Subject: Two-wheel learning robot for teaching labs

Hello,

We supply robotics kits to engineering schools. They choose their kit afresh each year, largely on how many robots survived the last one. We need a small two-wheel learning robot that students program to follow a line and feel their way through a maze, 10,000 a year.

The maze has flat walls and lanes 220 mm wide, and the robot must turn on the spot in a lane. It should notice a wall anywhere from straight ahead to 40 degrees on either side, and tell roughly where it touched. The line is black, 20 mm wide, on white panels whose joints may step by 1 mm. We want 0.5 m/s on the flat. Storage boxes allow 100 mm of height, and the robot should weigh no more than 500 g with its cells.

The schools already own rechargeable AA cells and chargers. One charge should last a two-hour lab. Cells must be changed without tools and without disturbing the electronics.

Our course is written for the MSP432P401R microcontroller, programmed through micro-USB. Our plug-in boards use two 20-pin headers of 2.54 mm pitch, each two rows wide, with the outer rows 45.72 mm apart. These must be on top and free. USB power alone must never turn the wheels, and one switch must stop both.

Students will hold the wheels, twist them by hand and push the robot along with the power on. That must not break the drive. They will also screw on small sensors of their own, up to 50 g, so give them plenty of places to do it. Use is indoors, on dry, clean floors.

Regards,
Purchasing, teaching kits

The designer's answer:

**What the maze and the students ask**

A mass of 465 g weighs 4.6 N, of which the ball carries about 1 N, so I reckon 2 N on each wheel. With wheels of 35 mm radius there are three load cases:
- Climbing a 1 mm joint: 2 N × √(2·35·1) mm = 0.017 N m per wheel.
- Pushing against a wall: with a friction coefficient of 1 the tyre skids at 2 N × 35 mm = 0.07 N m.
- A student twisting a wheel: no upper limit, so the drive itself must set one.

**1. The axle goes through the middle of a round deck.** The deck is 163 mm across flats, and the bump rollers reach 91.4 mm from the centre. The robot therefore turns inside a 183 mm circle. With the axle 40 mm further back the front would sweep a radius of about 131 mm, or 262 mm across, too much for the lane.

**2. A ball carries the tail.** A swivel castor swings round and kicks the robot sideways whenever it backs out of a dead end. A 25.4 mm steel ball rolls any way at once. It runs on three nylon rollers, 64 mm behind the axle, and a snapped-in ring retains it.

An acetal ball would be 55 g lighter, but the centre of mass would then lie only about 8 mm behind the axle and 32 mm high. Braking above 8/32 g, or 2.5 m/s², would tip the robot onto its skids, and a 50 g sensor 60 mm ahead would move the balance to (50×60 − 410×8)/460 = −0.6 mm, almost over the axle. The steel ball puts the centre (410×8 + 55×64)/465 = 14.6 mm behind the axle and 30 mm high, by estimate.

**3. Six cells lie in a bay that opens downward.** Four cells give 4.8 V, below the controller's 5 V supply; six give 7.2 V. Three lines of two would be 43.5 mm wide, but between the motor pockets and the ball's dome there are only 34 mm. So four cells lie behind the motors and two between them. The lid hooks in at the rear and snaps at the front, and nothing above the deck has to move.

**4. The motors stand above the bay.** A motor on the wheel's own axis would sit 35 mm above the floor, exactly where the bay's roof is. The gearbox therefore stands upright, with its motor 20.75 mm above the axle, pointing inward. The motor caps clear the power board by 13 mm, and the controller fits between them with 4.9 mm on each side.

**5. The drive is 120:1 through spur gears.** The motor turns at 18,000 rpm at 4.5 V, so the wheel turns at 150 rpm and the robot runs at π × 0.07 m × 2.5/s = 0.55 m/s. A 60 mm wheel would give 0.47 m/s and miss the target. A worm would need fewer gears, but it locks, and the tyres would drag whenever a student pushes the robot.

| Per wheel | N m |
|---|---|
| Step of 1 mm | 0.017 |
| Continuous rating | 0.045 |
| Tyre skids | 0.07 |
| Motor stalls, with 4.5 V at its tabs | 0.18 |
| Clutch slips | 0.2 to 0.24 |

The tyres skid before the motor stalls, so a robot stuck at a wall spins its wheels. That is above the continuous rating, so the student's program must soon back off. The 3 mm steel shaft runs in plain acetal bores. On the straight, wheel load and tooth force together put up to about 8 N on the outer one, over 3 × 1.2 mm, or 2.2 MPa at 0.024 m/s. Their product is about half of what dry acetal bears, so ball bearings are not needed.

**6. A slip clutch takes what hands can do.** A spring presses the output gear onto twelve ridges with 45° flanks. At 27 N and a mean radius of 4.9 mm, with a friction coefficient of 0.2, it starts to slip at 27 × 4.9 × 1.2/0.8 = 200 N mm; at the ridges' crests, with the spring 0.4 mm shorter, it takes 240 N mm. With a wheel held, it also limits the steady current: 1.25 A × 0.24/0.18 = 1.7 A, even if a student's program applies the full battery voltage. That is close to the bridges' 1.8 A, so if the clutch holds beyond 0.26 N m, it needs a softer spring.

At 4.5 V a held motor stalls at 0.18 N m, just below the slip torque, and takes 4.5 V × 1.25 A = 5.6 W as heat. As a program can fail to cut the drive, a resettable fuse on the power board, between each bridge and its motor, does it. It holds 0.3 A, close to the 1.25 A × 0.045/0.18 = 0.31 A of the continuous rating, and trips from 0.6 A. The winding has 4.5/1.25 = 3.6 Ω, so even with 3 Ω in the fuse a held motor first draws 4.5/6.6 = 0.68 A, enough to trip it. It then stalls at 0.18 × 0.68/1.25 = 0.098 N m, still above the 0.07 N m at which the tyres skid. A slightly higher duty makes up for the fuse's voltage drop.

**7. Six lever switches form the bumper.** Their rollers stand at about 13, 31 and 47 degrees on each side, 10 mm beyond the rim. One floating bumper bar with two switches would not tell six places apart. The left and right switches lie on opposite faces, so that all rollers point to the middle and one bought type serves.

**8. The line sensor hangs low, with two skids under its board.** Eight infrared channels at 9.5 mm pitch put at least two over a 20 mm line. The board's underside is 5.5 mm above the floor. Two round nylon screw heads, 2.3 mm up, meet the floor first when the robot noses over. A 1 mm step up leaves 1.3 mm under them. As the robot drives down one, the nose drops 44.5/64 = 0.7 mm, which leaves 1.6 mm.

**9. Power and control are separate boards.** The power board lies on the bay's roof, where four battery contacts are soldered straight into it. The controller stands on 34.9 mm standoffs with its plug-in headers on top. Plugs under it end 4.8 mm above the power board; 31.75 mm standoffs would leave 1.6 mm in which to bend a 1.3 mm wire. Diodes keep USB power to the logic. The slide switch or the button alone cuts both drives.

**10. Wires are single plugged leads.** Students can trace and replace them. The eleven sensor wires rise through an opening in front of the bay. Switch and motor leads are soldered and sleeved at their tabs.

**Making 10,000 a year**
- **Chassis, lid, clips, ball retainer, wheels:** moulded in ABS. One chassis shot holds the deck, bay, sockets and motor pockets. The skirt's cross holes are each formed by a notch from below and a window from above, so the mould needs no slides. Tall faces where the mould halves shut on each other lean 2.5° to 3°.
- **Gears:** moulded, module 0.4 and 0.5. Nylon and acetal alternate in the three fast meshes. The last two are acetal on acetal, slower and greased.
- **Gear case, cover, motor cap, clutch:** moulded in acetal.
- **Output shaft:** turned from stainless 303, its flat milled.
- **Battery contacts:** stamped steel, nickel plated, with coiled springs.
- **Tyres:** silicone, pressed in a mould and stretched over a ridge on the rim.
- **Boards:** FR4, small parts soldered by reflow and headers through their holes.
- **Bought:** motors, motor fuses, switches, ball, cells, pins, headers, plugs, standoffs and screws.

**Assembly and service**
1. Press the pins into each gear case; add the gears, the shaft with its clutch, the cover, the motor and the cap.
2. Snap the double contacts in from below and drop the single ones in from above. Screw down the power board and solder the four tabs.
3. Turn the chassis over; lay in the rollers and ball, and snap on the retainer.
4. Bolt on the switches, then the line sensor.
5. Put the motors' plugs into the power board, push in the motor clips, slide the gearmotors down into them, and press on the wheels.
6. Plug in the lower wires, set the controller on its standoffs, screw it on from below, and plug in the upper wires.
7. Put in the cells and swing the lid shut.

A gearmotor comes out upward once the controller is off, the motor's leads are unplugged and the clip's two hooks are spread.

**Check against the brief**

| Target | Verdict |
|---|---|
| 10,000 a year | moulding met: at a minute a shot, the chassis take 167 hours; time for 36 wires per robot to be worked out; not costed |
| Surviving a year of labs | to be tested by drops and long runs; we must ask you for the yearly hours |
| Turn in a 220 mm lane | met, 183 mm |
| Height 100 mm | met, about 88 mm over the wire loops, if they are dressed down |
| 500 g | to be weighed; about 465 g by estimate |
| 0.5 m/s | to be tested: 0.55 m/s at 4.5 V unloaded, but a drag of 0.016 N m per wheel leaves 0.5; more would need a higher duty |
| Steps of 1 mm | met in steady driving, with 1.3 mm left under the skids; hard braking or a hard start backward lets them touch |
| Walls to 40° | met, outer rollers at 47° |
| Line of 20 mm | to be tested on the panels |
| Two hours | to be tested; 1.9 Ah allows 0.95 A on average |
| AA cells, no tools | met, fingers free the lid from below |
| Processor, USB, headers | processor and USB socket not in the model yet, only their board; the chip's supply must be checked; headers missed: the pins on top are free, but the robot itself uses twelve of their signals |
| USB never drives; one switch stops both | met in the circuit, by the diodes and the slide switch in the motors' supply; these parts are not in the model yet |
| Wheels held or twisted, robot pushed | twisted: to be tested, as the slip torque depends on friction, and the last pinion's teeth must be calculated for 240/8 = 30 N; pushed: open, as above 0.88 m/s the motors feed back over 7.2 V, which the bridges must be checked for; held for long: to be tested, as the fuse must trip before the motor overheats |
| 50 g of sensors | places met, 69 holes across the skirt alone; weight met in steady driving, with gentler braking when it sits far forward |

What stays open:
- The time a motor's fuse takes to trip is to be tested, as a warming winding draws less and less. Below 0.6 A it may not trip at all, and a held motor then takes up to about 0.6² × 3.6 = 1.3 W as heat, more as its winding warms. Whether the motor bears that for long must be settled before release; if not, the power board needs a cut-off of its own. Wheels that spin at a wall draw 1.25 A × 0.07/0.18 = 0.49 A, more than the fuse holds, so it may trip there too. A tripped fuse recovers only once the drive has been off for a while.
- Braking or starting backward above 14.6/30 g, or about 4.8 m/s², tips the robot onto its skids, so the course's drive routine must ramp its speed. The ring under the steel ball needs a drop test.
- A 50 g sensor 60 mm ahead moves the balance to (50×60 − 410×8 − 55×64)/515 = −7.4 mm, and one at the front rim, 82 mm ahead, to −5.2 mm. With the centre still about 30 mm high, the braking limit falls to about 2.4 and 1.7 m/s². Heavy additions belong at the rear.
- A post narrower than about 36 mm can pass between the two front rollers. The maze has flat walls, but if any has a thin free end, which we must ask you, the gap needs a bridge.
- A hit at 0.5 m/s brings 0.06 J. The sprung levers absorb little of it, and the switch cases take the rest. This needs an endurance test.
- A plug-in board can clash with the robot's twelve signals. Their wires must move to the rear header, beside the line sensor's; which of its pins suit has to be worked out.

The moved wires, the processor, the USB socket, the diodes and the slide switch are not yet in the model that follows. They hold up its release, because they answer needs in your letter.

design.py (build123d, millimetres) builds the pieces and their assembly, and ends with product, the parts list, where each made piece names the folder of its shop programs. Its other words: bodies: what moves as one, the first standing still; joins: how the copies of a body hold; joints: a tree, each at 0 in the pose drawn; couples: gears, screws, belts and cables; rolls: how it runs on the floor; springs: their two ends; cables: drawn only; order: each copy with the way it comes from, and how far; show: about six seconds of the product at work; along: threaded on before the wire is fixed; yearly: how many are made in a year; spec: the ratings, loads, sizes and flows of such a product; turn: leaves its place by turning; drives: what moves each axis; tolerances: datums, sizes and fits that matter, by piece. Part 1 of 3:

FILE: design.py
"""Two-wheel learning robot: moulded chassis, two 120:1 gearmotors, ball caster, six bump switches and three boards.

x points forward to the switches, y to the left, z up; the origin lies on the floor midway between the wheels.
"""
from functools import cache
from math import acos, atan2, cos, degrees, dist, hypot, pi, radians, sin, tan

from build123d import *


DRAFT = 1.0
FINE_DRAFT = 0.6
SHUT_DRAFT = 3.0  # where one half of a mould shuts on the other
SIDES = (-1, 1)  # right, left

# Deck and skirt
RIM, FACETS, EDGE_ROUND = 81.5, 32, 0.4
DECK_SIDE, WHEEL_GAP = 62.5, 36.5
DECK, DECK_UNDER, SKIRT_LOW, SKIRT_WALL = 25.0, 23.0, 17.0, 3.0
SMALL_HOLE, LARGE_HOLE, SLOT_LENGTH = 2.3, 3.2, 7.3
SKIRT_HOLE_Z, SKIRT_HOLE_PITCH = 20.6, 5.0
HOLE_RING = 75.0
LATTICE, LATTICE_X, LATTICE_Y = (36.8, 37.4), 7.5, 4.33  # its origin, and its steps
LARGE_HOLES = [(0, 0), (2, 0), (1, 1), (1, -1), (0, 2), (2, 2), (2, -2), (1, 3), (-1, 1), (-1, -1), (-1, -3), (3, -3), (3, -1), (0, 4), (4, -6)]
SLOTS = [(1, 0, 0), (2, -3, 0), (0, 3, 0), (1.5, 1.5, -60), (1.5, -1.5, 60), (0.5, 1.5, 60), (0.5, -1.5, -60), (-0.5, 1.5, -60),
         (-0.5, -1.5, 60), (2.5, -1.5, -60), (3.5, -4.5, -60)]
SMALL_HOLES = [(56.8, 37.4), (54.3, 41.7), (49.4, 50.4), (41.8, 54.7), (31.8, 54.7), (26.8, 54.7), (29.3, 50.4), (24.3, 50.4), (26.8, 46),
               (31.8, 20), (56.8, 20), (64.3, 24.4), (61.8, 28.7), (-46, 60), (-56.5, 49.6), (-72.6, 19.4)]
SHORT_SLOT, SHORT_SLOT_LENGTH = (30.6, 37.4), 4.8
ODD_HOLES = [(19.3, 53), (-41.7, 63), (-61.9, 30.4), (-54.3, 34.7), (-61.9, 21.8)]
REAR_SLOTS = [(-54.3, 31, 0), (-58.1, 36.9, 60), (-58.1, 23.9, -60), (-65.6, 23.9, 60)]  # the first leaves a web beside the standoff's hole
FRONT_OPENING, OPENING_Y = 25.3, (20.0, 42.0)
WIRE_OPENING, WIRE_OPENING_Y = 23.2, 11.0
REAR_OPENING, REAR_OPENING_Y = -51.3, (38.5, 54.0)
CABLE_NOTCH, CABLE_NOTCH_Y = (20.2, 23.0), 17.3
MARK_DEPTH = 0.1
EJECTOR_MARKS = [(61, 13.5, 5), (74, 10, 4.5), (64.3, 32, 3.2), (26.5, 13.6, 4), (-54, 42, 4)]  # place and diameter, on each side
ARM_MARK = (64, 4)

# Battery bay
BAY_TOP, BAY_ROOF, BAY_LOW, NUT_POCKET = 35.0, 33.5, 18.7, 0.4
BAY_FRONT, BAY_STEP, BAY_REAR = 19.0, -12.9, -46.2
BAY_NARROW, BAY_WIDE, BAY_WALL = 46.2, 55.5, 1.7
BAY_ROUND = 0.8  # under the roof
FRONT_ROW, REAR_ROW, ROW_HALF = 2.4, -29.6, 14.85
CELL_D, CELL_LENGTH, CELL_OFFSET, CELL_Z = 14.5, 50.5, 7.3, 26.0  # IEC HR6 (AA) at its largest
CONTACT_T, DIMPLE_D, DIMPLE_H = 0.4, 2.6, 0.8
CONTACT_WIDTH, CONTACT_LOW, TAB_WIDTH, TAB_TOP = 11.0, -5.5, 3.0, 38.0
SPRING_D, SPRING_WIRE, SPRING_FITTED, SPRING_FREE = 5.4, 0.5, 4.9, 9.5
FRONT_END = (CELL_LENGTH + DIMPLE_H + SPRING_FITTED) / 2 + CONTACT_T
REAR_END = FRONT_END + CELL_LENGTH / 2
ROWS = ((FRONT_ROW, FRONT_END), (REAR_ROW, REAR_END))
ROOF_HOLE_ROWS, ROOF_HOLE_PITCH = 12.3, 10.0
ROOF_GATE = (FRONT_ROW - ROOF_HOLE_ROWS, ROOF_HOLE_PITCH / 2)  # its stub stands in a hole of the power board
FRONT_PAD_Y, DIVIDER_Y = (22.0, 33.0), 10.0
CELL_WINDOW, CELL_WINDOW_WIDTH = (-16.5, 18.0), 5.6  # the minus end leaves a web to the mouth of the spring
GUIDE_DEPTH, GUIDE_LOW, LEDGE_HALF, LEDGE_DEPTH = 1.6, 24.0, 1.8, 1.1
HOOD_Y, HOOD_HALF, HOOD_REAR, HOOD_UNDER = 30.0, 3.0, -49.0, 28.3
BARB = 0.5

# Battery lid: two rigid toes at the rear, two U-springs at the front whose noses rest on stirrups
LID_T, LID_RIB, LID_RIB_H, LID_RIBS_Y = 1.8, 1.1, 3.0, (11.0, HOOD_Y, 44.0)
TOE, LID_TILT = 2.0, 15
LATCH_T, LATCH_GAP, LATCH_POST, LATCH_BEND_Z, LATCH_CATCH, LATCH_TAB_LOW = 1.5, 2.2, 11.4, 30.0, 1.2, 12.5
LATCH_Y = (FRONT_PAD_Y[1], OPENING_Y[1])
STIRRUP, STIRRUP_TOP, LATCH_NOTCH_TOP = (BAY_FRONT + 0.2, BAY_FRONT + 1.6), 21.0, 24.3

# Ball sockets
BALL_D, REAR_SOCKET, FRONT_SOCKET = 25.4, -64.0, 44.5
BALL_Z = BALL_D / 2
DOME_R, DOME_WALL, SOCKET_BORE, SOCKET_R, SOCKET_GAP = 17.2, 1.8, 14.85, 16.6, 18.0
BUMP_AT, BUMP_Z, BUMP_R, BUMP_WIDTH, BUMP_WALL = 10.7, 24.0, 5.5, 6.4, 1.5
CASTER_ROLLER_D, CASTER_ROLLER_WIDTH, JOURNAL_D, JOURNAL_END, CHEEK_LOW = 5.7, 2.8, 1.6, 3.1, 22.6
ARM_ROOT, ARM_SLOT, BAND_HOOK = 75.0, 5.8, (21.0, 25.0)
RETAINER_R, RETAINER_WALL, RETAINER_LIP, RETAINER_SLOT, LEG_WIDTH = 14.6, 1.5, -6.2, 2.0, 6.0

# Wheels
AXLE_Z, TRACK = 35.0, 142.0
TYRE_R, TYRE_WIDTH, TYRE_STRETCH = 35.0, 6.8, 0.7
TREAD_RIBS, TREAD_WIDTH, TREAD_DEPTH = 160, 4.2, 0.25
WHEEL_WIDTH, FLANGE_R, RIM_BORE, RIDGE_R, RIDGE_WIDTH = 8.0, 30.7, 29.0, 32.4, 2.2
SPOKES, SPOKE_ROUND, HUB_R, HUB_T, HUB_BOSS, HUB_HOLES = 5, 0.8, 8.0, 4.0, 6.0, 12.7
CRUSH, CRUSH_RIB = 0.05, 0.25  # what the shaft takes off the two ribs in the hub, and their width
WHEEL_TURN = {-1: -142, 1: 40}

# Gearmotor, about its output shaft: z runs outward from the cover's face, y up to the motor
GEARBOX_FACE = 62.0
CASE_R, CASE_TOP, CASE_DEPTH, CASE_WALL, CAP_END, CAP_LOW = 10.0, 26.5, 13.7, 1.2, 27.4, 15.0
CASE_JOINT, PAD = CASE_DEPTH / 2, 0.3
CASE_ROUND = CASE_WALL / 2  # inside corners
MOTOR_Y, MOTOR_D, MOTOR_FLAT, MOTOR_BOSS, MOTOR_SHAFT = 20.75, 15.4, 9.2, 5.0, 1.5
LOOP_X, LOOP_HALF, LOOP_DEPTH, CAP_ARM_HALF, CAP_ARM_X, CAP_ARM_T = 12.4, 5.0, 3.0, 3.75, 11.25, 0.8
CASE_SCREWS, DOWEL = [(-6.2, 23.4), (6.2, 23.4)], (7.5, 7.9)
SHAFT_D, SHAFT_FLAT, SHAFT_OUT = 3.0, 1.0, 9.7
SHAFT_IN, SHAFT_BORE, KNURL, COLLAR_D, CENTRE_HOLE = 13.2, 3.06, (-9.5, -5.0), 4.5, 1.0
PRESSURE_ANGLE, BACKLASH, PINION_TIP, WHEEL_TIP, END_PLAY, LEAD_IN = 25, 0.04, 0.9, 1.07, 0.1, 0.3  # the tips in modules
PIN_D, PIN_PRESS, PIN_SEAT, GEAR_BORE = 1.5, 1.46, 1.52, 1.56  # the pins are pressed into the case and slip into the cover
PIN_SLOT = 1.6  # the cover's seat of the second pin is this long toward the first, for the scatter of their distance
THRUST_R, THRUST_H = 1.4, (0.4, 0.4, 0.15, 0.15)  # gears run on their collars, which are higher where the next gear's gate passes
GATE_R, GATE_WELL_D, GATE_WELL, GATE_TRACK = 2.4, 1.6, 0.5, 0.25  # each gate lies in a well, and the first gear's runs over a track in the case's floor
# Stages from the motor outward: teeth of the pinion and of the wheel, module, and the pinion's shift. 20/9 x 3 x 1.5 x 3 x 4 = 120
STAGES = [(9, 20, 0.4, 0.2), (10, 30, 0.4, 0.2), (16, 24, 0.4, 0.2), (10, 30, 0.4, 0.2), (8, 32, 0.5, 0.3)]
# Compound gears from the motor outward: z of the back, of the step and of the front
GEARS = [(-12.2, -11.1, -9.3), (-10.75, -9.55, -7.6), (-9.2, -7.85, -5.4), (-7.5, -5.7, -1.5)]
PIN_A_ANGLE, PIN_LENGTH, PIN_FEET = 100, 12.0, (-12.3, -CASE_DEPTH)
OUTPUT_Z, CLUTCH_Z, CLUTCH_R, CLUTCH_HUB = (-4.8, -1.5), (-2.8, -1.7), 6.0, 2.36
HUB_PLAY = 0.07
RIDGES, RIDGE_DEPTH, RIDGE_FROM, CLUTCH_GATE_R = 12, 0.4, 4.0, 4.6
CLUTCH_SPRING_D, CLUTCH_WIRE, CLUTCH_FITTED, CLUTCH_FREE = 6.5, 0.8, 5.3, 7.3
WASHER_BORE, WASHER_D, WASHER_T = 3.1, 6.5, 0.5
RING_D, RING_T, GROOVE_D, GROOVE_WIDTH = 6.0, 0.6, 2.3, 0.65  # DIN 6799, size 2.3
SPRING_FOOT = OUTPUT_Z[0] - CLUTCH_FITTED
GROOVE_Z = SPRING_FOOT - WASHER_T - RING_T
COLLAR_Z = (CLUTCH_Z[1], -CASE_WALL - END_PLAY)

# Motor clip, about the axle at the cover's face: y runs outward
CLIP_HALF, CLIP_BACK, CLIP_FRONT, CLIP_WALL_TOP, CLIP_TOP = 12.65, -15.6, 1.7, 15.6, 29.5
CLIP_PLAY, CLIP_ARM, ARM_ROUND, CLIP_FINGER, HOOK_TIP, CLIP_RAIL = 0.15, (-8.0, -1.0), 1.2, 2.4, 8.4, (-4.9, -3.1)
HOOK_LEAN = 2.5  # of the windows under the hooks toward the middle; more would cut into the cross holes
POCKET_HALF, RAIL_X, RAIL_PLAY, RAIL_FIT = 12.85, 14.0, 0.12, 0.02  # play along the robot, and across it
TONGUE_HALF, TONGUE_BARB, BARB_HALF, CLIP_BACK_TOP, CLIP_LIP_TOP, CLIP_LEAD = 4.0, 0.8, 3.9, 12.0, 7.0, (0.8, 2.0)
WEDGE_X, WEDGE_TOP, SEAT_RIB_X, SNAP_ROOM = (6.0, 10.0), 34.5, (7.0, 8.5), 0.25  # the room lies between the tongue's barb and the bay's roof

# Bump switches (KW11 subminiature), about the middle of their holes: x toward the roller, y outward
SWITCH_R, SWITCH_ANGLES = 74.0, (52.8, 36.5, 19.0)
SWITCH_LENGTH, SWITCH_T, SWITCH_HOLES, SWITCH_BACK, SWITCH_FACE, SWITCH_STEP = 19.8, 6.4, 9.5, -2.6, 7.1, 8.2
TERMINALS, TERMINAL_END = (-8.05, 0.75, 8.05), -7.05  # common, normally open, normally closed
LEVER_PIVOT, LEVER_ROOT, LEVER_SLOPE, LEVER_LENGTH, LEVER_WIDTH, LEVER_SWING = (-7.2, 6.4), (-7.4, 8.6), 11, 19.0, 4.0, 14.5
ROLLER_AT, ROLLER_D, BUTTON_X = (16.9, 2.8), 4.8, -2.75

# Fasteners: 2-56 and 4-40 UNC
NO2, NO2_PITCH, NO4, NO4_PITCH, NUT_AF, NUT_T = 2.18, 0.454, 2.84, 0.635, 4.76, 1.6
STANDOFF, STANDOFF_AF, STUD, STANDOFF_TAP = 34.9, 6.35, 4.8, 9.5
SHORT_SCREW, MIDDLE_SCREW, LONG_SCREW, SPACER = 6.35, 9.5, 11.1, 15.9
SKID_D, SKID_H = 4.8, 3.2

# Boards and 2.54 mm headers with 0.64 mm square pins
BOARD_T, PITCH, PIN, PIN_HOLE, HEADER_H, PIN_OUT, PLUG, SHORT_PLUG, SOCKET_H = 1.6, 2.54, 0.64, 1.0, 2.5, 6.0, 14.0, 10.0, 8.5
GRIP = PIN - 0.04  # what a socket's springs close to
CONTROLLER_X, CONTROLLER_SIZE, CONTROLLER_HOLES = -10.0, (95.0, 59.4), (90.0, 54.4)
CONTROLLER_Z = DECK + STANDOFF
CONTROLLER_TOP = CONTROLLER_Z + BOARD_T
# Headers on the controller: middle, pins along x, pins along y. J1 and J2 are the BoosterPack pair, outer rows 45.72 apart
CONTROLLER_HEADERS = {"J1": ((-16.0, 21.59), 10, 2), "J2": ((-16.0, -21.59), 10, 2), "J5": ((-44.45, 0), 2, 19), "J6": ((-35.1, -22.86), 3, 1),
                      "J7": ((-35.1, 22.86), 3, 1), "J8": ((-36.4, 4.9), 2, 1), "J9": ((-36.4, -2.7), 2, 3), "J101": ((7.2, 6.4), 2, 10)}
DEBUG_HEADERS, DEBUG_HOLE, TEST_HOLE = [(4.0, -13.7), (10.6, -13.7)], 0.65, 0.7
BUTTONS = [((1.7, -25.4), 180), ((1.7, 25.4), 0), ((43.9, -16.5), -90)]
USB_Y = 17.0
TEST_HOLES = [(23.7 + k * PITCH, 27.3) for k in range(7)] + [(25.7 + k * PITCH, -13.2) for k in range(3)] + [(9.4 + k * PITCH, -21.7) for k in range(2)]
POWER_FRONT, POWER_REAR, POWER_RIGHT, POWER_LEFT, POWER_WING = 18.0, -45.0, -37.5, 44.5, (-14.0, 56.0)
POWER_TOP = BAY_TOP + BOARD_T
POWER_SCREWS = [(REAR_ROW, -35.0), (REAR_ROW, 45.0)]
POWER_HEADERS = {"J1": ((FRONT_ROW - CELL_OFFSET, 0), 1, 6), "J2": ((FRONT_ROW + CELL_OFFSET, 6.0), 1, 6), "J3": ((REAR_ROW + CELL_OFFSET, 32.0), 1, 2),
                 "J7": ((10.8, -14.4), 1, 1)}
# Solder holes for the rails: single ones, then fields by their middle, columns and rows
POWER_TAPS = [(8.3, -14.4), (8.3, -16.9), (10.8, -16.9), (9.6, -8.9), (9.6, -5.6), (6.4, -31.7)]
POWER_FIELDS = [((-36.5, -20.5), 2, 10), ((-23.5, -18.8), 2, 6), ((-35.4, 31.0), 2, 4)]
MOTOR_SOCKET_Y, MOTOR_SOCKET_H, MOTOR_PLUG_PIN, MOTOR_PLUG_TILT = 35.3, 5.7, 4.0, 62
FUSE_LENGTH, FUSE_WIDTH, FUSE_H, FUSE_Y = 4.5, 3.2, 0.9, 27.0
SENSOR_X, SENSOR_SIZE, SENSOR_HOLE_Y, SENSOR_PITCH = 47.3, (12.7, 75.0), 33.0, 9.525
SENSOR_HEADER = ((-3.5, 0), 1, 11)
SENSOR_BACK = DECK_UNDER - SPACER
WIRE_D, SLEEVE_D, SLEEVE_NECK, SLEEVE_BEND = 1.3, 2.5, 6.8, 9.0
SLEEVES = {"Sleeve": (32, 11.0, 3.2), "Bent sleeve": (55, 14.0, 3.2), "Motor sleeve": (18, 4.0, 2.0)}  # angle of the bend, length beyond it, width of the tab


# ---------------------------------------------------------------- sketches and features

def outline(points, radius=0):
    clockwise = sum(a[0] * b[1] - a[1] * b[0] for a, b in zip(points, points[1:] + points[:1])) < 0
    with BuildSketch() as sketch:
        Polygon(*(points[::-1] if clockwise else points), align=None)
        if radius:
            fillet(sketch.vertices(), radius)
    return sketch.sketch


def rect(x0, x1, y0, y1, radius=0):
    return outline([(x0, y0), (x1, y0), (x1, y1), (x0, y1)], radius)


def discs(radius, places=((0, 0),)):
    with BuildSketch() as sketch:
        with Locations(*places):
            Circle(radius)
    return sketch.sketch


def hexagon(across_flats):
    with BuildSketch() as sketch:
        RegularPolygon(across_flats / 2, 6, major_radius=False)
    return sketch.sketch


def prism(sketch, z0, z1):
    return Part([Solid.extrude(Pos(0, 0, z0) * face, (0, 0, z1 - z0)) for face in sketch.faces()])


def drafted(sketch, z0, z1, draft=DRAFT):
    """The sketch at z0, narrowing toward z1."""
    solids = [Solid.extrude(face, (0, 0, abs(z1 - z0))) for face in sketch.faces()]
    solids = [solid.draft(solid.faces() - solid.faces().filter_by(Plane.XY), Plane.XY, draft) for solid in solids]
    return Part([Pos(0, 0, z0) * (solid if z1 > z0 else solid.mirror(Plane.XY)) for solid in solids])


def across_y(sketch, y0, y1):
    """A sketch of x and z, from y0 to y1."""
    return Part([Solid.extrude(Plane.XZ.offset(-y0) * face, (0, y1 - y0, 0)) for face in sketch.faces()])


def across_x(sketch, x0, x1):
    """A sketch of y and z, from x0 to x1."""
    return Part([Solid.extrude(Plane.YZ.offset(x0) * face, (x1 - x0, 0, 0)) for face in sketch.faces()])


def turned(sketch):
    """A sketch of radius and z, revolved about z."""
    return Part([Solid.revolve(Plane.XZ * face, 360, Axis.Z) for face in sketch.faces()])


def lead_in(d, z, way, places=((0, 0),), depth=LEAD_IN):
    """The chamfer at the mouth of a bore that starts at z and runs up (way 1) or down."""
    return drafted(discs(d / 2 + depth, places), z, z + way * (depth + 0.05), 45)


def polar(radius, angle):
    return radius * cos(radians(angle)), radius * sin(radians(angle))


def mirrored(points):
    return [(x, side * y) for x, y in points for side in SIDES]


def pin_grid(columns, rows, middle=(0, 0), pitch=PITCH):
    """Pin places, column by column from -x, each from +y down."""
    return [(middle[0] + (i - (columns - 1) / 2) * pitch, middle[1] - (k - (rows - 1) / 2) * pitch) for i in range(columns) for k in range(rows)]


def header_pins(header):
    middle, columns, rows = header
    return pin_grid(columns, rows, middle)


# ---------------------------------------------------------------- chassis

FACET = 360 / FACETS
SOCKETS = [Location((REAR_SOCKET, 0, 0)), Location((FRONT_SOCKET, 0, 0), (0, 0, 180))]
THIRDS = [Rot(0, 0, 120 * k) for k in range(3)]
STANDOFFS = mirrored([(CONTROLLER_X + end * CONTROLLER_HOLES[0] / 2, CONTROLLER_HOLES[1] / 2) for end in SIDES])
SPACERS = mirrored([(FRONT_SOCKET, SENSOR_HOLE_Y)])
# The right switches lie on their other face, so that every roller points toward the middle.
SWITCHES = [Rot(0, 0, side * angle - 90) * Pos(0, SWITCH_R, DECK + SWITCH_T / 2) * Rot(0, 90 - side * 90, 0) for side in SIDES for angle in SWITCH_ANGLES]
SWITCH_SCREWS = [tuple((place * Pos(end * SWITCH_HOLES / 2, 0, 0)).position)[:2] for place in SWITCHES for end in SIDES]


def deck_outline(inset=0.0):
    apothem, gap, last = RIM - inset, WHEEL_GAP + inset, radians(5 * FACET)
    horn = (apothem - gap * cos(last)) / sin(last)
    quarter = [polar(apothem / cos(radians(FACET / 2)), (k + 0.5) * FACET) for k in range(5)] + [(gap, horn), (gap, DECK_SIDE - inset)]
    half = quarter + [(-x, y) for x, y in reversed(quarter)]
    with BuildSketch() as sketch:
        Polygon(*half, *[(-x, -y) for x, y in half], align=None)
        fillet([v for v in sketch.vertices() if abs(v.Y) > horn - 0.1], 1 if inset else 2)
    return sketch.sketch


def bay_outline():
    left = [(BAY_FRONT, BAY_NARROW), (BAY_STEP, BAY_NARROW), (BAY_STEP, BAY_WIDE), (BAY_REAR, BAY_WIDE)]
    with BuildSketch() as sketch:
        Polygon(*left, *[(x, -y) for x, y in reversed(left)], align=None)
        fillet(sketch.vertices().group_by(Axis.X)[-1], 2.5)
        fillet(sketch.vertices().group_by(Axis.X)[0], 1.5)
    return sketch.sketch


@cache
def skirt_notch(d, way, height=5.5):
    """Half of a cross hole in the skirt, x outward from its face: open downward outside (way -1), or upward inside (way 1)."""
    reach, flare, middle = height * way, height / 27.5, -SKIRT_WALL / 2
    with BuildSketch() as arch:
        with BuildLine():
            ThreePointArc((-d / 2, 0), (0, -way * d / 2), (d / 2, 0))
            Polyline((d / 2, 0), (d / 2 + flare, reach), (-d / 2 - flare, reach), (-d / 2, 0))
        make_face()
    back, lean = -SKIRT_WALL - 0.2 if way > 0 else 0.15, 12 * tan(radians(SHUT_DRAFT))
    slope = outline([(back + lean, -12), (middle + way * 0.05 - lean, -12), (middle + way * 0.05 + lean, 12), (back - lean, 12)])
    return Pos(0, 0, SKIRT_HOLE_Z) * (across_x(arch.sketch, -5, 2) & across_y(slope, -3, 3))


def skirt_holes():
    """Place and diameter of each cross hole: three to a facet, none in the horns or behind the ball, and four on each side of each motor."""
    three = ((-1, SMALL_HOLE), (0, LARGE_HOLE), (1, SMALL_HOLE))
    places = [(k, step, d) for k in range(16) for step, d in three if -1 < 3 * k + step < 15 or 33 < 3 * k + step < 46]
    holes = [(Rot(0, 0, side * k * FACET) * Pos(RIM, side * step * SKIRT_HOLE_PITCH, 0), d) for k, step, d in places for side in SIDES if (k, step, side) != (0, 0, 1)]
    return holes + [(Rot(0, 0, side * 90) * Pos(DECK_SIDE, end * (3.5 + k) * SKIRT_HOLE_PITCH, 0), (SMALL_HOLE, LARGE_HOLE)[k % 2])
                    for side in SIDES for end in SIDES for k in range(4)]


def deck_holes():
    on_lattice = lambda i, k: (LATTICE[0] + i * LATTICE_X, LATTICE[1] + k * LATTICE_Y)
    ring = [(tuple((Rot(0, 0, k * FACET) * Pos(HOLE_RING, step * SKIRT_HOLE_PITCH, 0)).position)[:2], step) for k in (1, 2, 3, 4, 5, 13, 14) for step in (-1, 0, 1)]
    ring = [(p, step) for p, step in ring if 12 < p[1] < 61 and min(dist(p, q) for q in SWITCH_SCREWS) > 4]
    with BuildSketch() as sketch:
        with Locations(*mirrored([on_lattice(*h) for h in LARGE_HOLES if h != (1, -1)] + ODD_HOLES + [p for p, step in ring if not step]), *STANDOFFS):
            Circle(LARGE_HOLE / 2)
        with Locations(*mirrored(SMALL_HOLES + [p for p, step in ring if step]), *SWITCH_SCREWS, *SPACERS):
            Circle(SMALL_HOLE / 2)
        slots = [(*on_lattice(i, k), angle) for i, k, angle in SLOTS] + REAR_SLOTS
        with Locations(*[Location((x, side * y, 0), (0, 0, side * angle)) for x, y, angle in slots for side in SIDES]):
            SlotOverall(SLOT_LENGTH, SMALL_HOLE)
        with Locations(*mirrored([SHORT_SLOT])):
            SlotOverall(SHORT_SLOT_LENGTH, SMALL_HOLE)
    return sketch.sketch


def roof_holes():
    front = [(FRONT_ROW + i * ROOF_HOLE_ROWS, k * ROOF_HOLE_PITCH) for i in (-1, 0, 1) for k in (-4, -2, -1, 0, 1, 2, 4)]
    return front + [(REAR_ROW + i * ROOF_HOLE_ROWS, (k + 0.5) * ROOF_HOLE_PITCH) for i in (-1, 0, 1) for k in range(-5, 5)]


def roof_openings():
    """Screw holes, windows under the motor sockets, windows in the shape of the cells, and the mouths that the single contacts' dimples and springs drop through."""
    minus, plus = CELL_WINDOW
    window = rect(-CELL_WINDOW_WIDTH / 2, CELL_WINDOW_WIDTH / 2, minus, plus, 1) + rect(-1.1, 1.1, 0, plus + 1, 0.4)
    with BuildSketch() as sketch:
        with Locations(*roof_holes()):
            Circle(SMALL_HOLE / 2)
        with Locations(*mirrored([(REAR_ROW, 2.5 * ROOF_HOLE_PITCH)])):
            Circle(LARGE_HOLE / 2)
        with Locations(*mirrored([(0, MOTOR_SOCKET_Y), (0, MOTOR_SOCKET_Y - 3.7)])):
            RectangleRounded(17, 2.4, 1)
        for (row, end), windows in zip(ROWS, ((0,), (-24.5, 24.5))):
            for way in SIDES:
                with Locations(*[Location((row + way * CELL_OFFSET, y, 0), (0, 0, 90 + 90 * way)) for y in windows]):
                    add(window)
            with Locations((row + CELL_OFFSET, end)):  # long enough for the free spring
                add(rect(-SPRING_D / 2 - 0.3, SPRING_D / 2 + 0.3, -CONTACT_T - SPRING_FREE - 0.4, -0.5, 0.6))
            with Locations((row - CELL_OFFSET, end - 1)):
                add(discs(3.6) & rect(-4, 4, -4, 0))
    return sketch.sketch


SINGLE_SEATS = [Pos(row + way * CELL_OFFSET, end) for row, end in ROWS for way in SIDES]
LEDGE_TOP = CELL_Z + CONTACT_LOW


def contact_channel():
    """What a single contact slides down; its slanted sides hold the plate's edges to the end wall, at y = 0."""
    half, land = CONTACT_WIDTH / 2 + 0.1, CONTACT_T + 0.05
    slant = GUIDE_DEPTH + 0.3 - land
    return outline([(-half, 0), (half, 0), (half, -land), (half - slant, -land - slant), (slant - half, -land - slant), (-half, -land)])


def contact_guides(row, end):
    """Ribs that hang from the roof beside and between the two single contacts of a row."""
    lean = (BAY_ROOF - GUIDE_LOW) * tan(radians(FINE_DRAFT))
    channels = [Pos(row + way * CELL_OFFSET, end) * offset(contact_channel(), lean, kind=Kind.INTERSECTION) for way in SIDES]
    block = drafted(rect(row - ROW_HALF - 0.5, row + ROW_HALF + 0.5, end - GUIDE_DEPTH, end + 0.7), BAY_ROOF, GUIDE_LOW, FINE_DRAFT)
    return block - [drafted(channel, GUIDE_LOW, BAY_ROOF, FINE_DRAFT) for channel in channels]


def cell_divider():
    """A rib that hangs from the roof between the two lines of cells."""
    low = CELL_Z + 3.8
    return across_y(outline([(-2.2, BAY_ROOF), (2.2, BAY_ROOF), (0.5, low), (-0.5, low)]), -1, 1) & drafted(rect(-3, 3, -0.6, 0.6), BAY_ROOF, low)


def ledge_window():  # the mould reaches the ledge under a single contact through the roof
    sides = drafted(rect(-LEDGE_HALF - 0.9, LEDGE_HALF + 0.9, -2.4, 3), BAY_TOP, LEDGE_TOP, SHUT_DRAFT)
    return sides & drafted(rect(-5, 5, -5, 0.5), BAY_TOP, LEDGE_TOP, FINE_DRAFT)


CONTACT_SEATS = [Pos(row, -end) for row, end in ROWS]
CONTACT_CATCH = CELL_Z + CONTACT_LOW - 0.1


def finger_width():
    """The room between the sides of a double contact's finger, and of its window."""
    return drafted(rect(-2.3, 2.3, -4, 4), BAY_TOP, BAY_LOW, SHUT_DRAFT)


def finger_window():  # the mould reaches the barb of a double contact's finger through the roof
    return finger_width() & drafted(rect(-3, 3, -0.65, 0.8), BAY_TOP, CONTACT_CATCH, FINE_DRAFT)


def contact_finger():
    """Hangs from the roof in front of a double contact and snaps under its edge; y runs from the row's end wall toward the cells."""
    tip, root = BAY_LOW + 0.2, BAY_ROOF + 0.2
    section = outline([(-0.05, root), (2.5, root), (2.5, tip), (0.9, tip), (-0.05, CONTACT_CATCH - 0.3)])
    return across_x(section, -3, 3) & drafted(rect(-4, 4, -3, 1.9), root, tip, FINE_DRAFT) & finger_width()


def bay_rooms():
    """The two rows of cells and the two spare rooms, rounded under the roof; a row's ends stay square for the contacts."""
    lean = (BAY_ROOF - BAY_LOW) * tan(radians(FINE_DRAFT))
    rows = [rect(row - ROW_HALF, row + ROW_HALF, -end - lean, end + lean) for row, end in ROWS]
    spare = [rect(FRONT_ROW - ROW_HALF + 1, FRONT_ROW + ROW_HALF, side * (FRONT_END + BAY_WALL), side * (BAY_NARROW - BAY_WALL), 1) for side in SIDES]
    rooms = [drafted(plan, BAY_LOW, BAY_ROOF, FINE_DRAFT).solid() for plan in rows + spare]
    top = lambda room: room.edges().group_by(Axis.Z)[-1]
    return [room.fillet(BAY_ROUND, top(room).filter_by(Axis.Y) if k < len(rows) else top(room)) for k, room in enumerate(rooms)]


def tongue_notch(side):
    """Opens the bay's side wall up to the roof, under which a clip's tongue snaps."""
    return drafted(rect(-TONGUE_HALF - 1.3, TONGUE_HALF + 1.3, side * (BAY_NARROW - 4), side * (BAY_NARROW + 0.8)), SKIRT_LOW, BAY_ROOF, SHUT_DRAFT)


def rear_notch():
    """The arch in the skirt behind the ball."""
    return across_x(outline([(-13, 14), (13, 14), (10.5, 21.5), (-10.5, 21.5)], 1.5), -RIM - 1, -RIM + 5)


def clip_pocket():
    return drafted(rect(-POCKET_HALF - 0.2, POCKET_HALF + 0.2, BAY_NARROW - 1, DECK_SIDE + 2), SKIRT_LOW - 1, DECK + 1, FINE_DRAFT)


def rail_groove(side):
    """The guide of one of a clip's rails; both taper downward."""
    rail = [GEARBOX_FACE + y + way * RAIL_FIT for y, way in zip(CLIP_RAIL, SIDES)]
    return drafted(rect(side * (POCKET_HALF - 1), side * (RAIL_X + RAIL_PLAY), *rail), DECK, SKIRT_LOW, FINE_DRAFT)


def dome(radius):
    return turned(Pos(0, BALL_Z) * discs(radius) & rect(0, 30, DECK_UNDER, 40))


def bump(wall):
    """One of the three hoods round a dome; wall 0 is its outside."""
    radius, half = BUMP_R - wall, BUMP_WIDTH / 2 - wall
    section = (discs(radius, [(BUMP_AT, BUMP_Z)]) & rect(0, 30, BUMP_Z, 40)) + rect(BUMP_AT - radius, BUMP_AT + radius, DECK_UNDER, BUMP_Z)
    hood = across_y(section, -5, 5) & drafted(rect(0, 30, -half, half), DECK_UNDER, 35, 2)
    arches = [e for e in hood.edges() if e.center().Z > DECK_UNDER and abs(e.center().Y) > 1]
    return hood if wall else hood.solid().fillet(1.2, arches)


def roller_cheeks():
    """The walls that carry a roller's journals, one on each side of its hood."""
    section = outline([(BUMP_AT - 1.9, CHEEK_LOW), (BUMP_AT + 2.1, CHEEK_LOW), (BUMP_AT + 2.2, BUMP_Z), (BUMP_AT - 4.3, BUMP_Z + 3.3)])
    return [across_y(section, side * (BUMP_WIDTH / 2 - BUMP_WALL), side * JOURNAL_END) for side in SIDES]


def journal_notch():
    """The journals' bearing, open downward, and the windows beside the hood that it ends in."""
    r = JOURNAL_D / 2 + 0.05
    notch = across_y(discs(r, [(BUMP_AT, BUMP_Z)]) + rect(BUMP_AT - r, BUMP_AT + r, CHEEK_LOW - 1, BUMP_Z), -JOURNAL_END, JOURNAL_END)
    return [notch, *[prism(rect(BUMP_AT - r, BUMP_AT + r, side * JOURNAL_END, side * (JOURNAL_END + 1.5)), CHEEK_LOW, BUMP_Z + 4) for side in SIDES]]


def stirrup(side):
    """A bar before the bay's front wall, between two cheeks, on which the nose of a lid's latch rests."""
    near, far = LATCH_Y
    return drafted(rect(BAY_FRONT - 1, STIRRUP[1], side * (near - 1.5), side * (far + 1.5)), DECK_UNDER, BAY_LOW) - stirrup_window(side)


def stirrup_window(side):
    return prism(rect(BAY_FRONT, FRONT_OPENING, *[side * y for y in LATCH_Y]), STIRRUP_TOP, DECK_UNDER)


def rubber_band_gap():
    """The slots that free the front socket and its arm."""
    with BuildSketch() as sketch:
        with Locations((FRONT_SOCKET, 0)):
            Circle(SOCKET_GAP)
        add(rect(FRONT_SOCKET, ARM_ROOT, -ARM_SLOT, ARM_SLOT))
        with Locations((FRONT_SOCKET, 0)):
            Circle(SOCKET_R, mode=Mode.SUBTRACT)
        add(outline([(FRONT_SOCKET, -3.2), (63, -3.2), (ARM_ROOT, 1.1 - ARM_SLOT), (ARM_ROOT, ARM_SLOT - 1.1), (63, 3.2), (FRONT_SOCKET, 3.2)]), mode=Mode.SUBTRACT)
    return sketch.sketch


def gusset(reach, top, thickness=1.4):
    """A rib along +x against a wall at x = 0, standing on the deck."""
    return across_y(outline([(-1, DECK - 1), (reach, DECK - 1), (reach, DECK + 0.5), (0, top), (-1, top)]), -2, 2) & drafted(rect(-5, 20, -thickness / 2 - 0.1, thickness / 2 + 0.1), DECK - 1, BAY_TOP)


@cache
def make_chassis():
    both = [Rot(0, 0, 0), Rot(0, 0, 180)]
    with BuildPart() as chassis:
        # Deck and skirt
        add(drafted(deck_outline(), SKIRT_LOW, DECK))
        fillet(chassis.edges().group_by(Axis.Z)[-1], EDGE_ROUND)
        add(drafted(deck_outline(SKIRT_WALL), SKIRT_LOW, DECK_UNDER), mode=Mode.SUBTRACT)
        add(rear_notch(), mode=Mode.SUBTRACT)
        with Locations(*SWITCH_SCREWS[::6]):  # where the outer switches' nuts lodge in the skirt
            add(drafted(hexagon(NUT_AF + 0.4), SKIRT_LOW, DECK_UNDER), mode=Mode.SUBTRACT)

        # Pockets and guide grooves for the motor clips
        with Locations(*both):
            add([drafted(rect(side * (POCKET_HALF - 1), side * (RAIL_X + 1.7), BAY_WIDE + 0.2, DECK_SIDE - 2), DECK_UNDER, SKIRT_LOW, FINE_DRAFT) for side in SIDES])
            add(clip_pocket(), mode=Mode.SUBTRACT)
            add([rail_groove(side) for side in SIDES], mode=Mode.SUBTRACT)

        # Openings for the wires and for the lid's toes
        openings = [rect(BAY_FRONT - 1, WIRE_OPENING, -WIRE_OPENING_Y, WIRE_OPENING_Y)]
        for side in SIDES:
            openings += [rect(BAY_FRONT - 1, FRONT_OPENING, *[side * y for y in OPENING_Y]), rect(REAR_OPENING, BAY_REAR + 1, *[side * y for y in REAR_OPENING_Y]),
                         rect(HOOD_REAR, BAY_REAR + 1, side * HOOD_Y - HOOD_HALF, side * HOOD_Y + HOOD_HALF),
                         rect(*CABLE_NOTCH, side * CABLE_NOTCH_Y, side * (OPENING_Y[0] + 2), 1.3)]
        add([prism(opening, DECK_UNDER - 1, DECK + 1) for opening in openings], mode=Mode.SUBTRACT)

        # Battery bay, with its gussets, pads, stirrups and the hoods over the lid's toes
        add(drafted(bay_outline(), DECK_UNDER, BAY_TOP))
        fillet(chassis.edges().group_by(Axis.Z)[-1], EDGE_ROUND)
        add(drafted(bay_outline(), DECK_UNDER, BAY_LOW))
        for side in SIDES:
            with Locations((BAY_FRONT - 0.2, side * (OPENING_Y[1] + 0.9))):
                add(gusset(6.5, BAY_TOP - 1))
            with Locations((BAY_FRONT - 0.2, side * (WIRE_OPENING_Y + 1))):
                add(gusset(4.5, BAY_TOP - 1))
            with Locations(Location((BAY_REAR + 0.2, side * (REAR_OPENING_Y[0] - 1), 0), (0, 0, 180))):
                add(gusset(4.5, BAY_TOP - 1))
            with Locations(*[Location((x, side * (BAY_WIDE - 0.2), 0), (0, 0, side * 90)) for x in (-19.7, -35)]):
                add(gusset(3.5, BAY_TOP - 1))
            with Locations(Location((POCKET_HALF + 1.1, side * (BAY_NARROW - 0.2), 0), (0, 0, side * 90))):
                add(gusset(9.5, BAY_TOP - 1, 1.6))
            pad = outline([(BAY_FRONT - 1, DECK_UNDER), (BAY_FRONT + 2, DECK_UNDER), (BAY_FRONT + 2, BAY_TOP - 2.6), (BAY_FRONT - 0.4, BAY_TOP - 0.2), (BAY_FRONT - 1, BAY_TOP - 0.6)])
            add(across_y(pad, -BAY_NARROW, BAY_NARROW) & drafted(rect(BAY_FRONT - 1, BAY_FRONT + 1, *[side * y for y in FRONT_PAD_Y]), DECK_UNDER, BAY_TOP))
            add(stirrup(side))
            y = side * HOOD_Y
            add(across_y(outline([(BAY_REAR + 1, DECK - 1), (HOOD_REAR - 1, DECK - 1), (HOOD_REAR + 0.5, HOOD_UNDER + 1.2), (BAY_REAR + 1, HOOD_UNDER + 3.5)]), y - 5, y + 5)
                & drafted(rect(-60, -40, y - HOOD_HALF - 1.5, y + HOOD_HALF + 1.5), DECK - 1, BAY_TOP))
            add(drafted(rect(HOOD_REAR - 3, BAY_REAR, y - HOOD_HALF, y + HOOD_HALF), DECK, HOOD_UNDER), mode=Mode.SUBTRACT)
            add(prism(rect(HOOD_REAR, BAY_REAR, y - HOOD_HALF, y + HOOD_HALF), DECK_UNDER, DECK), mode=Mode.SUBTRACT)

        # Cell rows, the two spare rooms, notches for the clips' tongues and the lid's toes and latches, the contacts' seats and pockets for nuts
        add([*bay_rooms(), *[tongue_notch(side) for side in SIDES]], mode=Mode.SUBTRACT)
        for side in SIDES:
            add(drafted(rect(BAY_REAR - 1, BAY_REAR + 3, side * HOOD_Y - HOOD_HALF, side * HOOD_Y + HOOD_HALF), BAY_LOW, HOOD_UNDER, FINE_DRAFT), mode=Mode.SUBTRACT)
            add(prism(rect(BAY_FRONT - 3, STIRRUP[0], *[side * y for y in LATCH_Y]), BAY_LOW, LATCH_NOTCH_TOP), mode=Mode.SUBTRACT)
        add([contact_guides(row, end) for row, end in ROWS])
        with Locations(*mirrored([(REAR_ROW, DIVIDER_Y)])):
            add(cell_divider())
        with Locations(*SINGLE_SEATS):
            add(prism(rect(-LEDGE_HALF, LEDGE_HALF, -LEDGE_DEPTH, 0.5), BAY_LOW, LEDGE_TOP))
            add([prism(contact_channel(), BAY_ROOF, BAY_TOP), ledge_window()], mode=Mode.SUBTRACT)
        with Locations(*CONTACT_SEATS):
            add(drafted(rect(-2.7, 2.7, -0.7, 0.5), BAY_LOW, CONTACT_CATCH, FINE_DRAFT), mode=Mode.SUBTRACT)
            add(contact_finger())
            add(finger_window(), mode=Mode.SUBTRACT)
        with Locations(*[at for at in roof_holes() if at[0] in (FRONT_ROW, REAR_ROW)]):
            add(Rot(0, 0, 30) * prism(hexagon(NUT_AF + 0.3), BAY_ROOF, BAY_ROOF + NUT_POCKET), mode=Mode.SUBTRACT)
        add(prism(roof_openings(), BAY_ROOF - BAY_ROUND - 0.1, BAY_TOP + 1), mode=Mode.SUBTRACT)

        # Slots round the front socket and its arm, and the ribs under their edges
        add(prism(rubber_band_gap(), DECK_UNDER, DECK), mode=Mode.SUBTRACT)
        rib = discs(SOCKET_GAP + 1.4, [(FRONT_SOCKET, 0)]) + rect(FRONT_SOCKET, RIM - SKIRT_WALL + 1, -ARM_SLOT - 1.4, ARM_SLOT + 1.4)
        rib -= discs(SOCKET_GAP, [(FRONT_SOCKET, 0)]) + rect(FRONT_SOCKET, RIM, -ARM_SLOT, ARM_SLOT)
        add(prism(rib, DECK_UNDER - 2.8, DECK_UNDER))
        add([prism(rect(BAY_FRONT - 1, 30.4, side * (WIRE_OPENING_Y + 0.4), side * (WIRE_OPENING_Y + 1.6)), DECK_UNDER - 2.8, DECK_UNDER) for side in SIDES])

        # Ball sockets: a dome with three hoods for the rollers and three windows for the retainer's legs
        for socket in SOCKETS:
            thirds = [socket * third for third in THIRDS]
            with Locations(socket):
                add(dome(DOME_R))
                add(prism(discs(SOCKET_R), DECK_UNDER - 2.8, DECK_UNDER))
            with Locations(*thirds):
                add(bump(0))
            if socket is SOCKETS[1]:
                with Locations(socket):
                    add(prism(discs(SOCKET_R) - discs(SOCKET_BORE), DECK, DECK + 1.2))
                for x in (-1.3, 1.3):  # the channel for a stiffening rubber band
                    crest = outline([(-16.3, DECK), (16.3, DECK), (16, DECK + 3.5), (5, DECK + 6.3), (-5, DECK + 6.3), (-16, DECK + 3.5)])
                    add(Pos(FRONT_SOCKET + x, 0) * (across_x(crest, -1, 1) & drafted(rect(-0.7, 0.7, -20, 20), DECK, BAY_TOP)))
            with Locations(socket):
                add([dome(DOME_R - DOME_WALL), prism(discs(SOCKET_BORE), SKIRT_LOW, DECK_UNDER)], mode=Mode.SUBTRACT)
            with Locations(*thirds):
                add(bump(BUMP_WALL), mode=Mode.SUBTRACT)
                add(roller_cheeks())
                add(journal_notch(), mode=Mode.SUBTRACT)
                add(Rot(0, 0, 60) * prism(discs(SOCKET_BORE) & rect(11.2, 20, -LEG_WIDTH / 2 - 0.3, LEG_WIDTH / 2 + 0.3), DECK_UNDER, DECK + 3), mode=Mode.SUBTRACT)
        add(prism(discs(LARGE_HOLE / 2, [(REAR_SOCKET, 0)]) + discs(0.55, [(FRONT_SOCKET, 0)]), DECK, BAY_TOP), mode=Mode.SUBTRACT)

        # Hooks for the rubber band, each over a window
        near, far = BAND_HOOK
        with Locations(*[Pos(FRONT_SOCKET, 0) * turn for turn in both]):
            add(prism(rect(-1.9, 1.9, near - 2, far, 0.8), DECK, DECK + 3))
            add(prism(rect(-2, 2, near, far + 0.1), DECK_UNDER, DECK + 1.6), mode=Mode.SUBTRACT)

        # Ejector marks, and mounting holes in the deck and across the skirt
        marks = [discs(d / 2, mirrored([(x, y)])) for x, y, d in EJECTOR_MARKS] + [discs(ARM_MARK[1] / 2, [(ARM_MARK[0], 0)])]
        add([prism(mark, DECK - MARK_DEPTH, DECK) for mark in marks], mode=Mode.SUBTRACT)
        add(prism(deck_holes(), DECK_UNDER, DECK), mode=Mode.SUBTRACT)
        for way in SIDES:
            add([place * skirt_notch(d, way) for place, d in skirt_holes()], mode=Mode.SUBTRACT)
    return chassis.part


LID_LOW = BAY_LOW - LID_T
LATCH_LEG = LATCH_POST + LATCH_T + LATCH_GAP  # the inner face of the leg that carries the nose
LATCH_SEAT, TOE_SEAT, TOE_POST = STIRRUP_TOP + 0.05, DECK + 0.05, HOOD_REAR + 0.2


def latch_width(side, z0, z1):
    """The room between a latch's side faces."""
    return drafted(rect(0, 30, side * (LATCH_Y[0] + 0.2), side * (LATCH_Y[1] - 0.2)), z0, z1, SHUT_DRAFT)

def latch_section():
    """Post with its gusset, bend, leg, nose and finger tab. The load on the nose swings it further onto the stirrup."""
    inner, outer, nose, wall = LATCH_POST + LATCH_T, LATCH_LEG + LATCH_T, STIRRUP[0] + LATCH_CATCH, BAY_FRONT - LATCH_T
    ramp, lean = LATCH_NOTCH_TOP - 0.4, 0.1
    with BuildSketch() as sketch:
        with BuildLine():
            Polyline((LATCH_POST, LATCH_BEND_Z), (LATCH_POST - lean, LATCH_BEND_Z - 5), (LATCH_POST - 2, BAY_LOW), (LATCH_POST - 2, LID_LOW), (inner - 2 * lean, LID_LOW), (inner, LATCH_BEND_Z))
            ThreePointArc((inner, LATCH_BEND_Z), (inner + LATCH_GAP / 2, LATCH_BEND_Z + LATCH_GAP / 2), (LATCH_LEG, LATCH_BEND_Z))
            Polyline((LATCH_LEG, LATCH_BEND_Z), (LATCH_LEG + lean, ramp - 1), (wall - lean, LATCH_SEAT), (wall, LATCH_TAB_LOW), (BAY_FRONT - lean, LATCH_TAB_LOW), (BAY_FRONT, LATCH_SEAT),
                     (nose, LATCH_SEAT), (nose, LATCH_SEAT + 0.4), (BAY_FRONT - lean, ramp), (outer + lean, ramp), (outer, LATCH_BEND_Z))
            ThreePointArc((outer, LATCH_BEND_Z), (inner + LATCH_GAP / 2, LATCH_BEND_Z + LATCH_GAP / 2 + LATCH_T), (LATCH_POST, LATCH_BEND_Z))
        make_face()
    return sketch.sketch


def toe_width(side):
    return drafted(rect(-60, -40, side * HOOD_Y - HOOD_HALF + 0.15, side * HOOD_Y + HOOD_HALF - 0.15), LID_LOW, BAY_TOP, SHUT_DRAFT)


def make_battery_lid():
    """Its toes hook over the deck, and it swings up until the latches snap. Two fingers press the tabs back with 4 N each to open it."""
    toe = outline([(BAY_REAR + 1, LID_LOW), (TOE_POST - 0.1, LID_LOW), (TOE_POST, TOE_SEAT), (HOOD_REAR - TOE, TOE_SEAT), (HOOD_REAR - TOE, TOE_SEAT + 1.2), (TOE_POST, TOE_SEAT + 2),
                   (TOE_POST + LID_T, TOE_SEAT + 2), (TOE_POST + LID_T + 0.1, BAY_LOW), (BAY_REAR + 1, BAY_LOW)])
    with BuildPart() as lid:
        add(prism(bay_outline(), LID_LOW, BAY_LOW))
        for side in SIDES:
            add(prism(rect(LATCH_POST + LATCH_T - 0.2, BAY_FRONT + 1, side * (LATCH_Y[0] - 0.9), side * (LATCH_Y[1] + 0.9)), LID_LOW, BAY_LOW), mode=Mode.SUBTRACT)
            add(across_y(latch_section(), -BAY_NARROW, BAY_NARROW) & (latch_width(side, LID_LOW, BAY_TOP) + latch_width(side, LID_LOW, LATCH_TAB_LOW)))
            add(across_y(toe, -BAY_NARROW, BAY_NARROW) & toe_width(side))
            # A rib that locates it in the spare room, and the ribs that carry the cells' weight to the toes and latches
            room = rect(FRONT_ROW - ROW_HALF + 1.2, FRONT_ROW + ROW_HALF - 0.2, side * (FRONT_END + BAY_WALL + 0.2), side * (FRONT_END + BAY_WALL + 1.3), 0.4)
            add(drafted(room, BAY_LOW, BAY_LOW + 2, 3))
            for y in LID_RIBS_Y:
                rear, front, low = TOE_POST if y == HOOD_Y else BAY_REAR + 0.5, BAY_FRONT - 0.5, LID_LOW - LID_RIB_H
                rib = outline([(rear, LID_LOW), (rear + 2 * LID_RIB_H, low), (front - LID_RIB_H, low), (front, LID_LOW)])
                add(across_y(rib, -BAY_WIDE, BAY_WIDE) & drafted(rect(-60, 30, side * y - LID_RIB / 2, side * y + LID_RIB / 2), LID_LOW, low))
        # Cross ribs between the cells
        add([drafted(rect(row - LID_RIB / 2, row + LID_RIB / 2, 4 - end, end - 4), BAY_LOW, BAY_LOW + LID_RIB_H) for row, end in ROWS])
    return lid.part


RETAINER_TOP = DECK_UNDER - BALL_Z
RETAINER_CATCH = DECK - BALL_Z + 0.05
RETAINER_LEGS = [Rot(0, 0, 60) * third for third in THIRDS]


def retainer_section(top, wall):
    """Half section of the cup about the ball's centre; wall 0 is its outside."""
    radius = RETAINER_R - wall - 0.2
    return (discs(radius) & rect(0, 20, RETAINER_LIP - wall, 0)) + outline([(0, 0), (radius, 0), (radius + 0.2 * top / RETAINER_CATCH, top), (0, top)])


def retainer_gap():
    """What is open between two legs, over the rim of the cup, under the roller and down the slots beside them."""
    tip = RETAINER_CATCH + 4
    with BuildPart() as gap:
        add(prism(discs(20), RETAINER_TOP, tip))
        with Locations(*RETAINER_LEGS):
            add(drafted(rect(5, 21, -LEG_WIDTH / 2 - 2.1, LEG_WIDTH / 2 + 2.1), RETAINER_TOP, RETAINER_SLOT, SHUT_DRAFT))
        with Locations(*RETAINER_LEGS):
            add(drafted(rect(4, 22, -LEG_WIDTH / 2 - 0.5, LEG_WIDTH / 2 + 0.5), RETAINER_SLOT - 1, tip + 1, SHUT_DRAFT), mode=Mode.SUBTRACT)
        with Locations(*THIRDS):
            add(drafted(rect(5, 21, -JOURNAL_END - 0.8, JOURNAL_END + 0.8), RETAINER_TOP, RETAINER_TOP - 1.5))
    return gap.part


def make_ball_retainer():
    tip, barb = RETAINER_CATCH + 3, SOCKET_BORE + BARB
    head = outline([(0, RETAINER_CATCH), (barb, RETAINER_CATCH), (barb, RETAINER_CATCH + 0.6), (RETAINER_R - 0.3, tip), (0, tip)])
    with BuildPart() as retainer:
        add(turned(retainer_section(RETAINER_CATCH, 0) + head))
        add(turned(retainer_section(tip + 1, RETAINER_WALL - 0.1)), mode=Mode.SUBTRACT)
        add(retainer_gap(), mode=Mode.SUBTRACT)
    return retainer.part


def make_caster_roller():
    with BuildPart() as roller:
        extrude(discs(JOURNAL_D / 2), JOURNAL_END, both=True)
        chamfer(roller.edges().filter_by(GeomType.CIRCLE), 0.2)
        extrude(discs(CASTER_ROLLER_D / 2), CASTER_ROLLER_WIDTH / 2, both=True)
    return roller.part


def make_ball():
    with BuildPart() as ball:
        Sphere(BALL_D / 2)
    return ball.part


# ---------------------------------------------------------------- cells and contacts

CONTACT_HIGH = BAY_ROOF - 0.1 - CELL_Z
SINGLE_OUTLINE = [(-CONTACT_WIDTH / 2, CONTACT_LOW), (CONTACT_WIDTH / 2, CONTACT_LOW), (CONTACT_WIDTH / 2, CONTACT_HIGH), (TAB_WIDTH / 2, CONTACT_HIGH), (TAB_WIDTH / 2, TAB_TOP - CELL_Z),
                  (-TAB_WIDTH / 2, TAB_TOP - CELL_Z), (-TAB_WIDTH / 2, CONTACT_HIGH), (-CONTACT_WIDTH / 2, CONTACT_HIGH)]
DOUBLE_OUTLINE = [(0.4 - ROW_HALF, CONTACT_LOW), (ROW_HALF - 0.4, CONTACT_LOW), (ROW_HALF - 0.4, CONTACT_HIGH), (0.4 - ROW_HALF, CONTACT_HIGH)]
DOUBLE_DIMPLES, CONTACT_CORNER = [(-CELL_OFFSET, 0), (CELL_OFFSET, 0)], 0.8


def contact(points, dimples):
    with BuildPart() as plate:
        extrude(outline(points, CONTACT_CORNER), CONTACT_T)
        with Locations(*dimples):
            add(drafted(discs(DIMPLE_D / 2 + DIMPLE_H), CONTACT_T, CONTACT_T + DIMPLE_H, 45))
            add(drafted(discs(DIMPLE_D / 2 + DIMPLE_H), 0, DIMPLE_H, 45), mode=Mode.SUBTRACT)
    return plate.part


def make_single_contact():
    return contact(SINGLE_OUTLINE, [(0, 0)])


def make_double_contact():
    return contact(DOUBLE_OUTLINE, DOUBLE_DIMPLES)


def make_contact_spring():
    with BuildPart() as spring:
        extrude(discs(SPRING_D / 2) - discs(SPRING_D / 2 - SPRING_WIRE), SPRING_FITTED)
    return spring.part


def make_cell():  # IEC HR6
    with BuildPart() as cell:
        extrude(discs(CELL_D / 2), CELL_LENGTH - 1.2)
        chamfer(cell.edges().filter_by(GeomType.CIRCLE), 0.4)
        extrude(discs(2.55), CELL_LENGTH)
    return cell.part


# ---------------------------------------------------------------- gearmotor

def centres(stage):
    pinion, wheel, module, _ = STAGES[stage]
    return module * (pinion + wheel) / 2


def bearing(a, b):
    return degrees(atan2(b[1] - a[1], b[0] - a[0]))


def third_corner(a, b, from_a, from_b):
    base = dist(a, b)
    step = polar(from_a, bearing(a, b) - degrees(acos((from_a ** 2 + base ** 2 - from_b ** 2) / (2 * from_a * base))))
    return a[0] + step[0], a[1] + step[1]


MOTOR_AT = (0, MOTOR_Y)
PIN_A = polar(centres(4), PIN_A_ANGLE)
PIN_B = third_corner(PIN_A, MOTOR_AT, centres(1), centres(0))
PINS, GEAR_PINS = list(zip((PIN_A, PIN_B), PIN_FEET)), [PIN_B, PIN_A, PIN_B, PIN_A]
GEAR_AXES = [MOTOR_AT, *GEAR_PINS, (0, 0)]
# Meshes from the road wheel back to the motor: teeth and centre of the driven wheel, then of its pinion
MESHES = [(wheel, GEAR_AXES[k + 1], pinion, GEAR_AXES[k]) for k, (pinion, wheel, _, _) in enumerate(STAGES)][::-1]


def gear_angles(output):
    """How gears 1 to 4 and, before them, the pinion stand when the output gear stands at that angle."""
    angles = [output]
    for wheel, at, pinion, pinion_at in MESHES:
        line = bearing(at, pinion_at)
        angles.append((line + 180 + 180 / pinion - (angles[-1] - line) * wheel / pinion) % 360)
    return angles[:0:-1]


def teeth(count, module, shift):
    """Involute teeth with rounded roots, the first along +x; a pinion's tips are shortened and its wheel's lengthened."""
    pitch, pressure = module * count / 2, radians(PRESSURE_ANGLE)
    base, root, tip = pitch * cos(pressure), pitch + module * (shift - 1.3), pitch + module * (shift + (PINION_TIP if shift > 0 else WHEEL_TIP))
    involute = lambda angle: tan(angle) - angle
    half = lambda r: degrees((pi / 2 + 2 * shift * tan(pressure) - BACKLASH / module) / count + involute(pressure) - involute(acos(min(base / r, 1))))
    start = max(base, root + 0.3 * module)
    flank = [start, (start + tip) / 2, tip]
    with BuildSketch() as sketch:
        edges = []
        for k in range(count):
            at = 360 * k / count
            edges += [Edge.make_three_point_arc(*[polar(r, at + way * half(r)) for r in flank]) for way in SIDES]
            edges.append(Edge.make_line(polar(tip, at - half(tip)), polar(tip, at + half(tip))))
            edges.append(Edge.make_three_point_arc(polar(start, at + half(start)), polar(root, at + 180 / count), polar(start, at + 360 / count - half(start))))
        add(Face(Wire(edges)))
    return sketch.sketch


def pinion_teeth(stage):
    count, _, module, shift = STAGES[stage]
    return teeth(count, module, shift)


def wheel_teeth(stage):
    _, count, module, shift = STAGES[stage]
    return teeth(count, module, -shift)


def gate_well(radius, z, way):
    """Sinks the gate's stub under a running face at z; it reaches up (way 1) or down."""
    return drafted(discs(GATE_WELL_D / 2, [(radius, 0)]), z, z + way * GATE_WELL, 15)
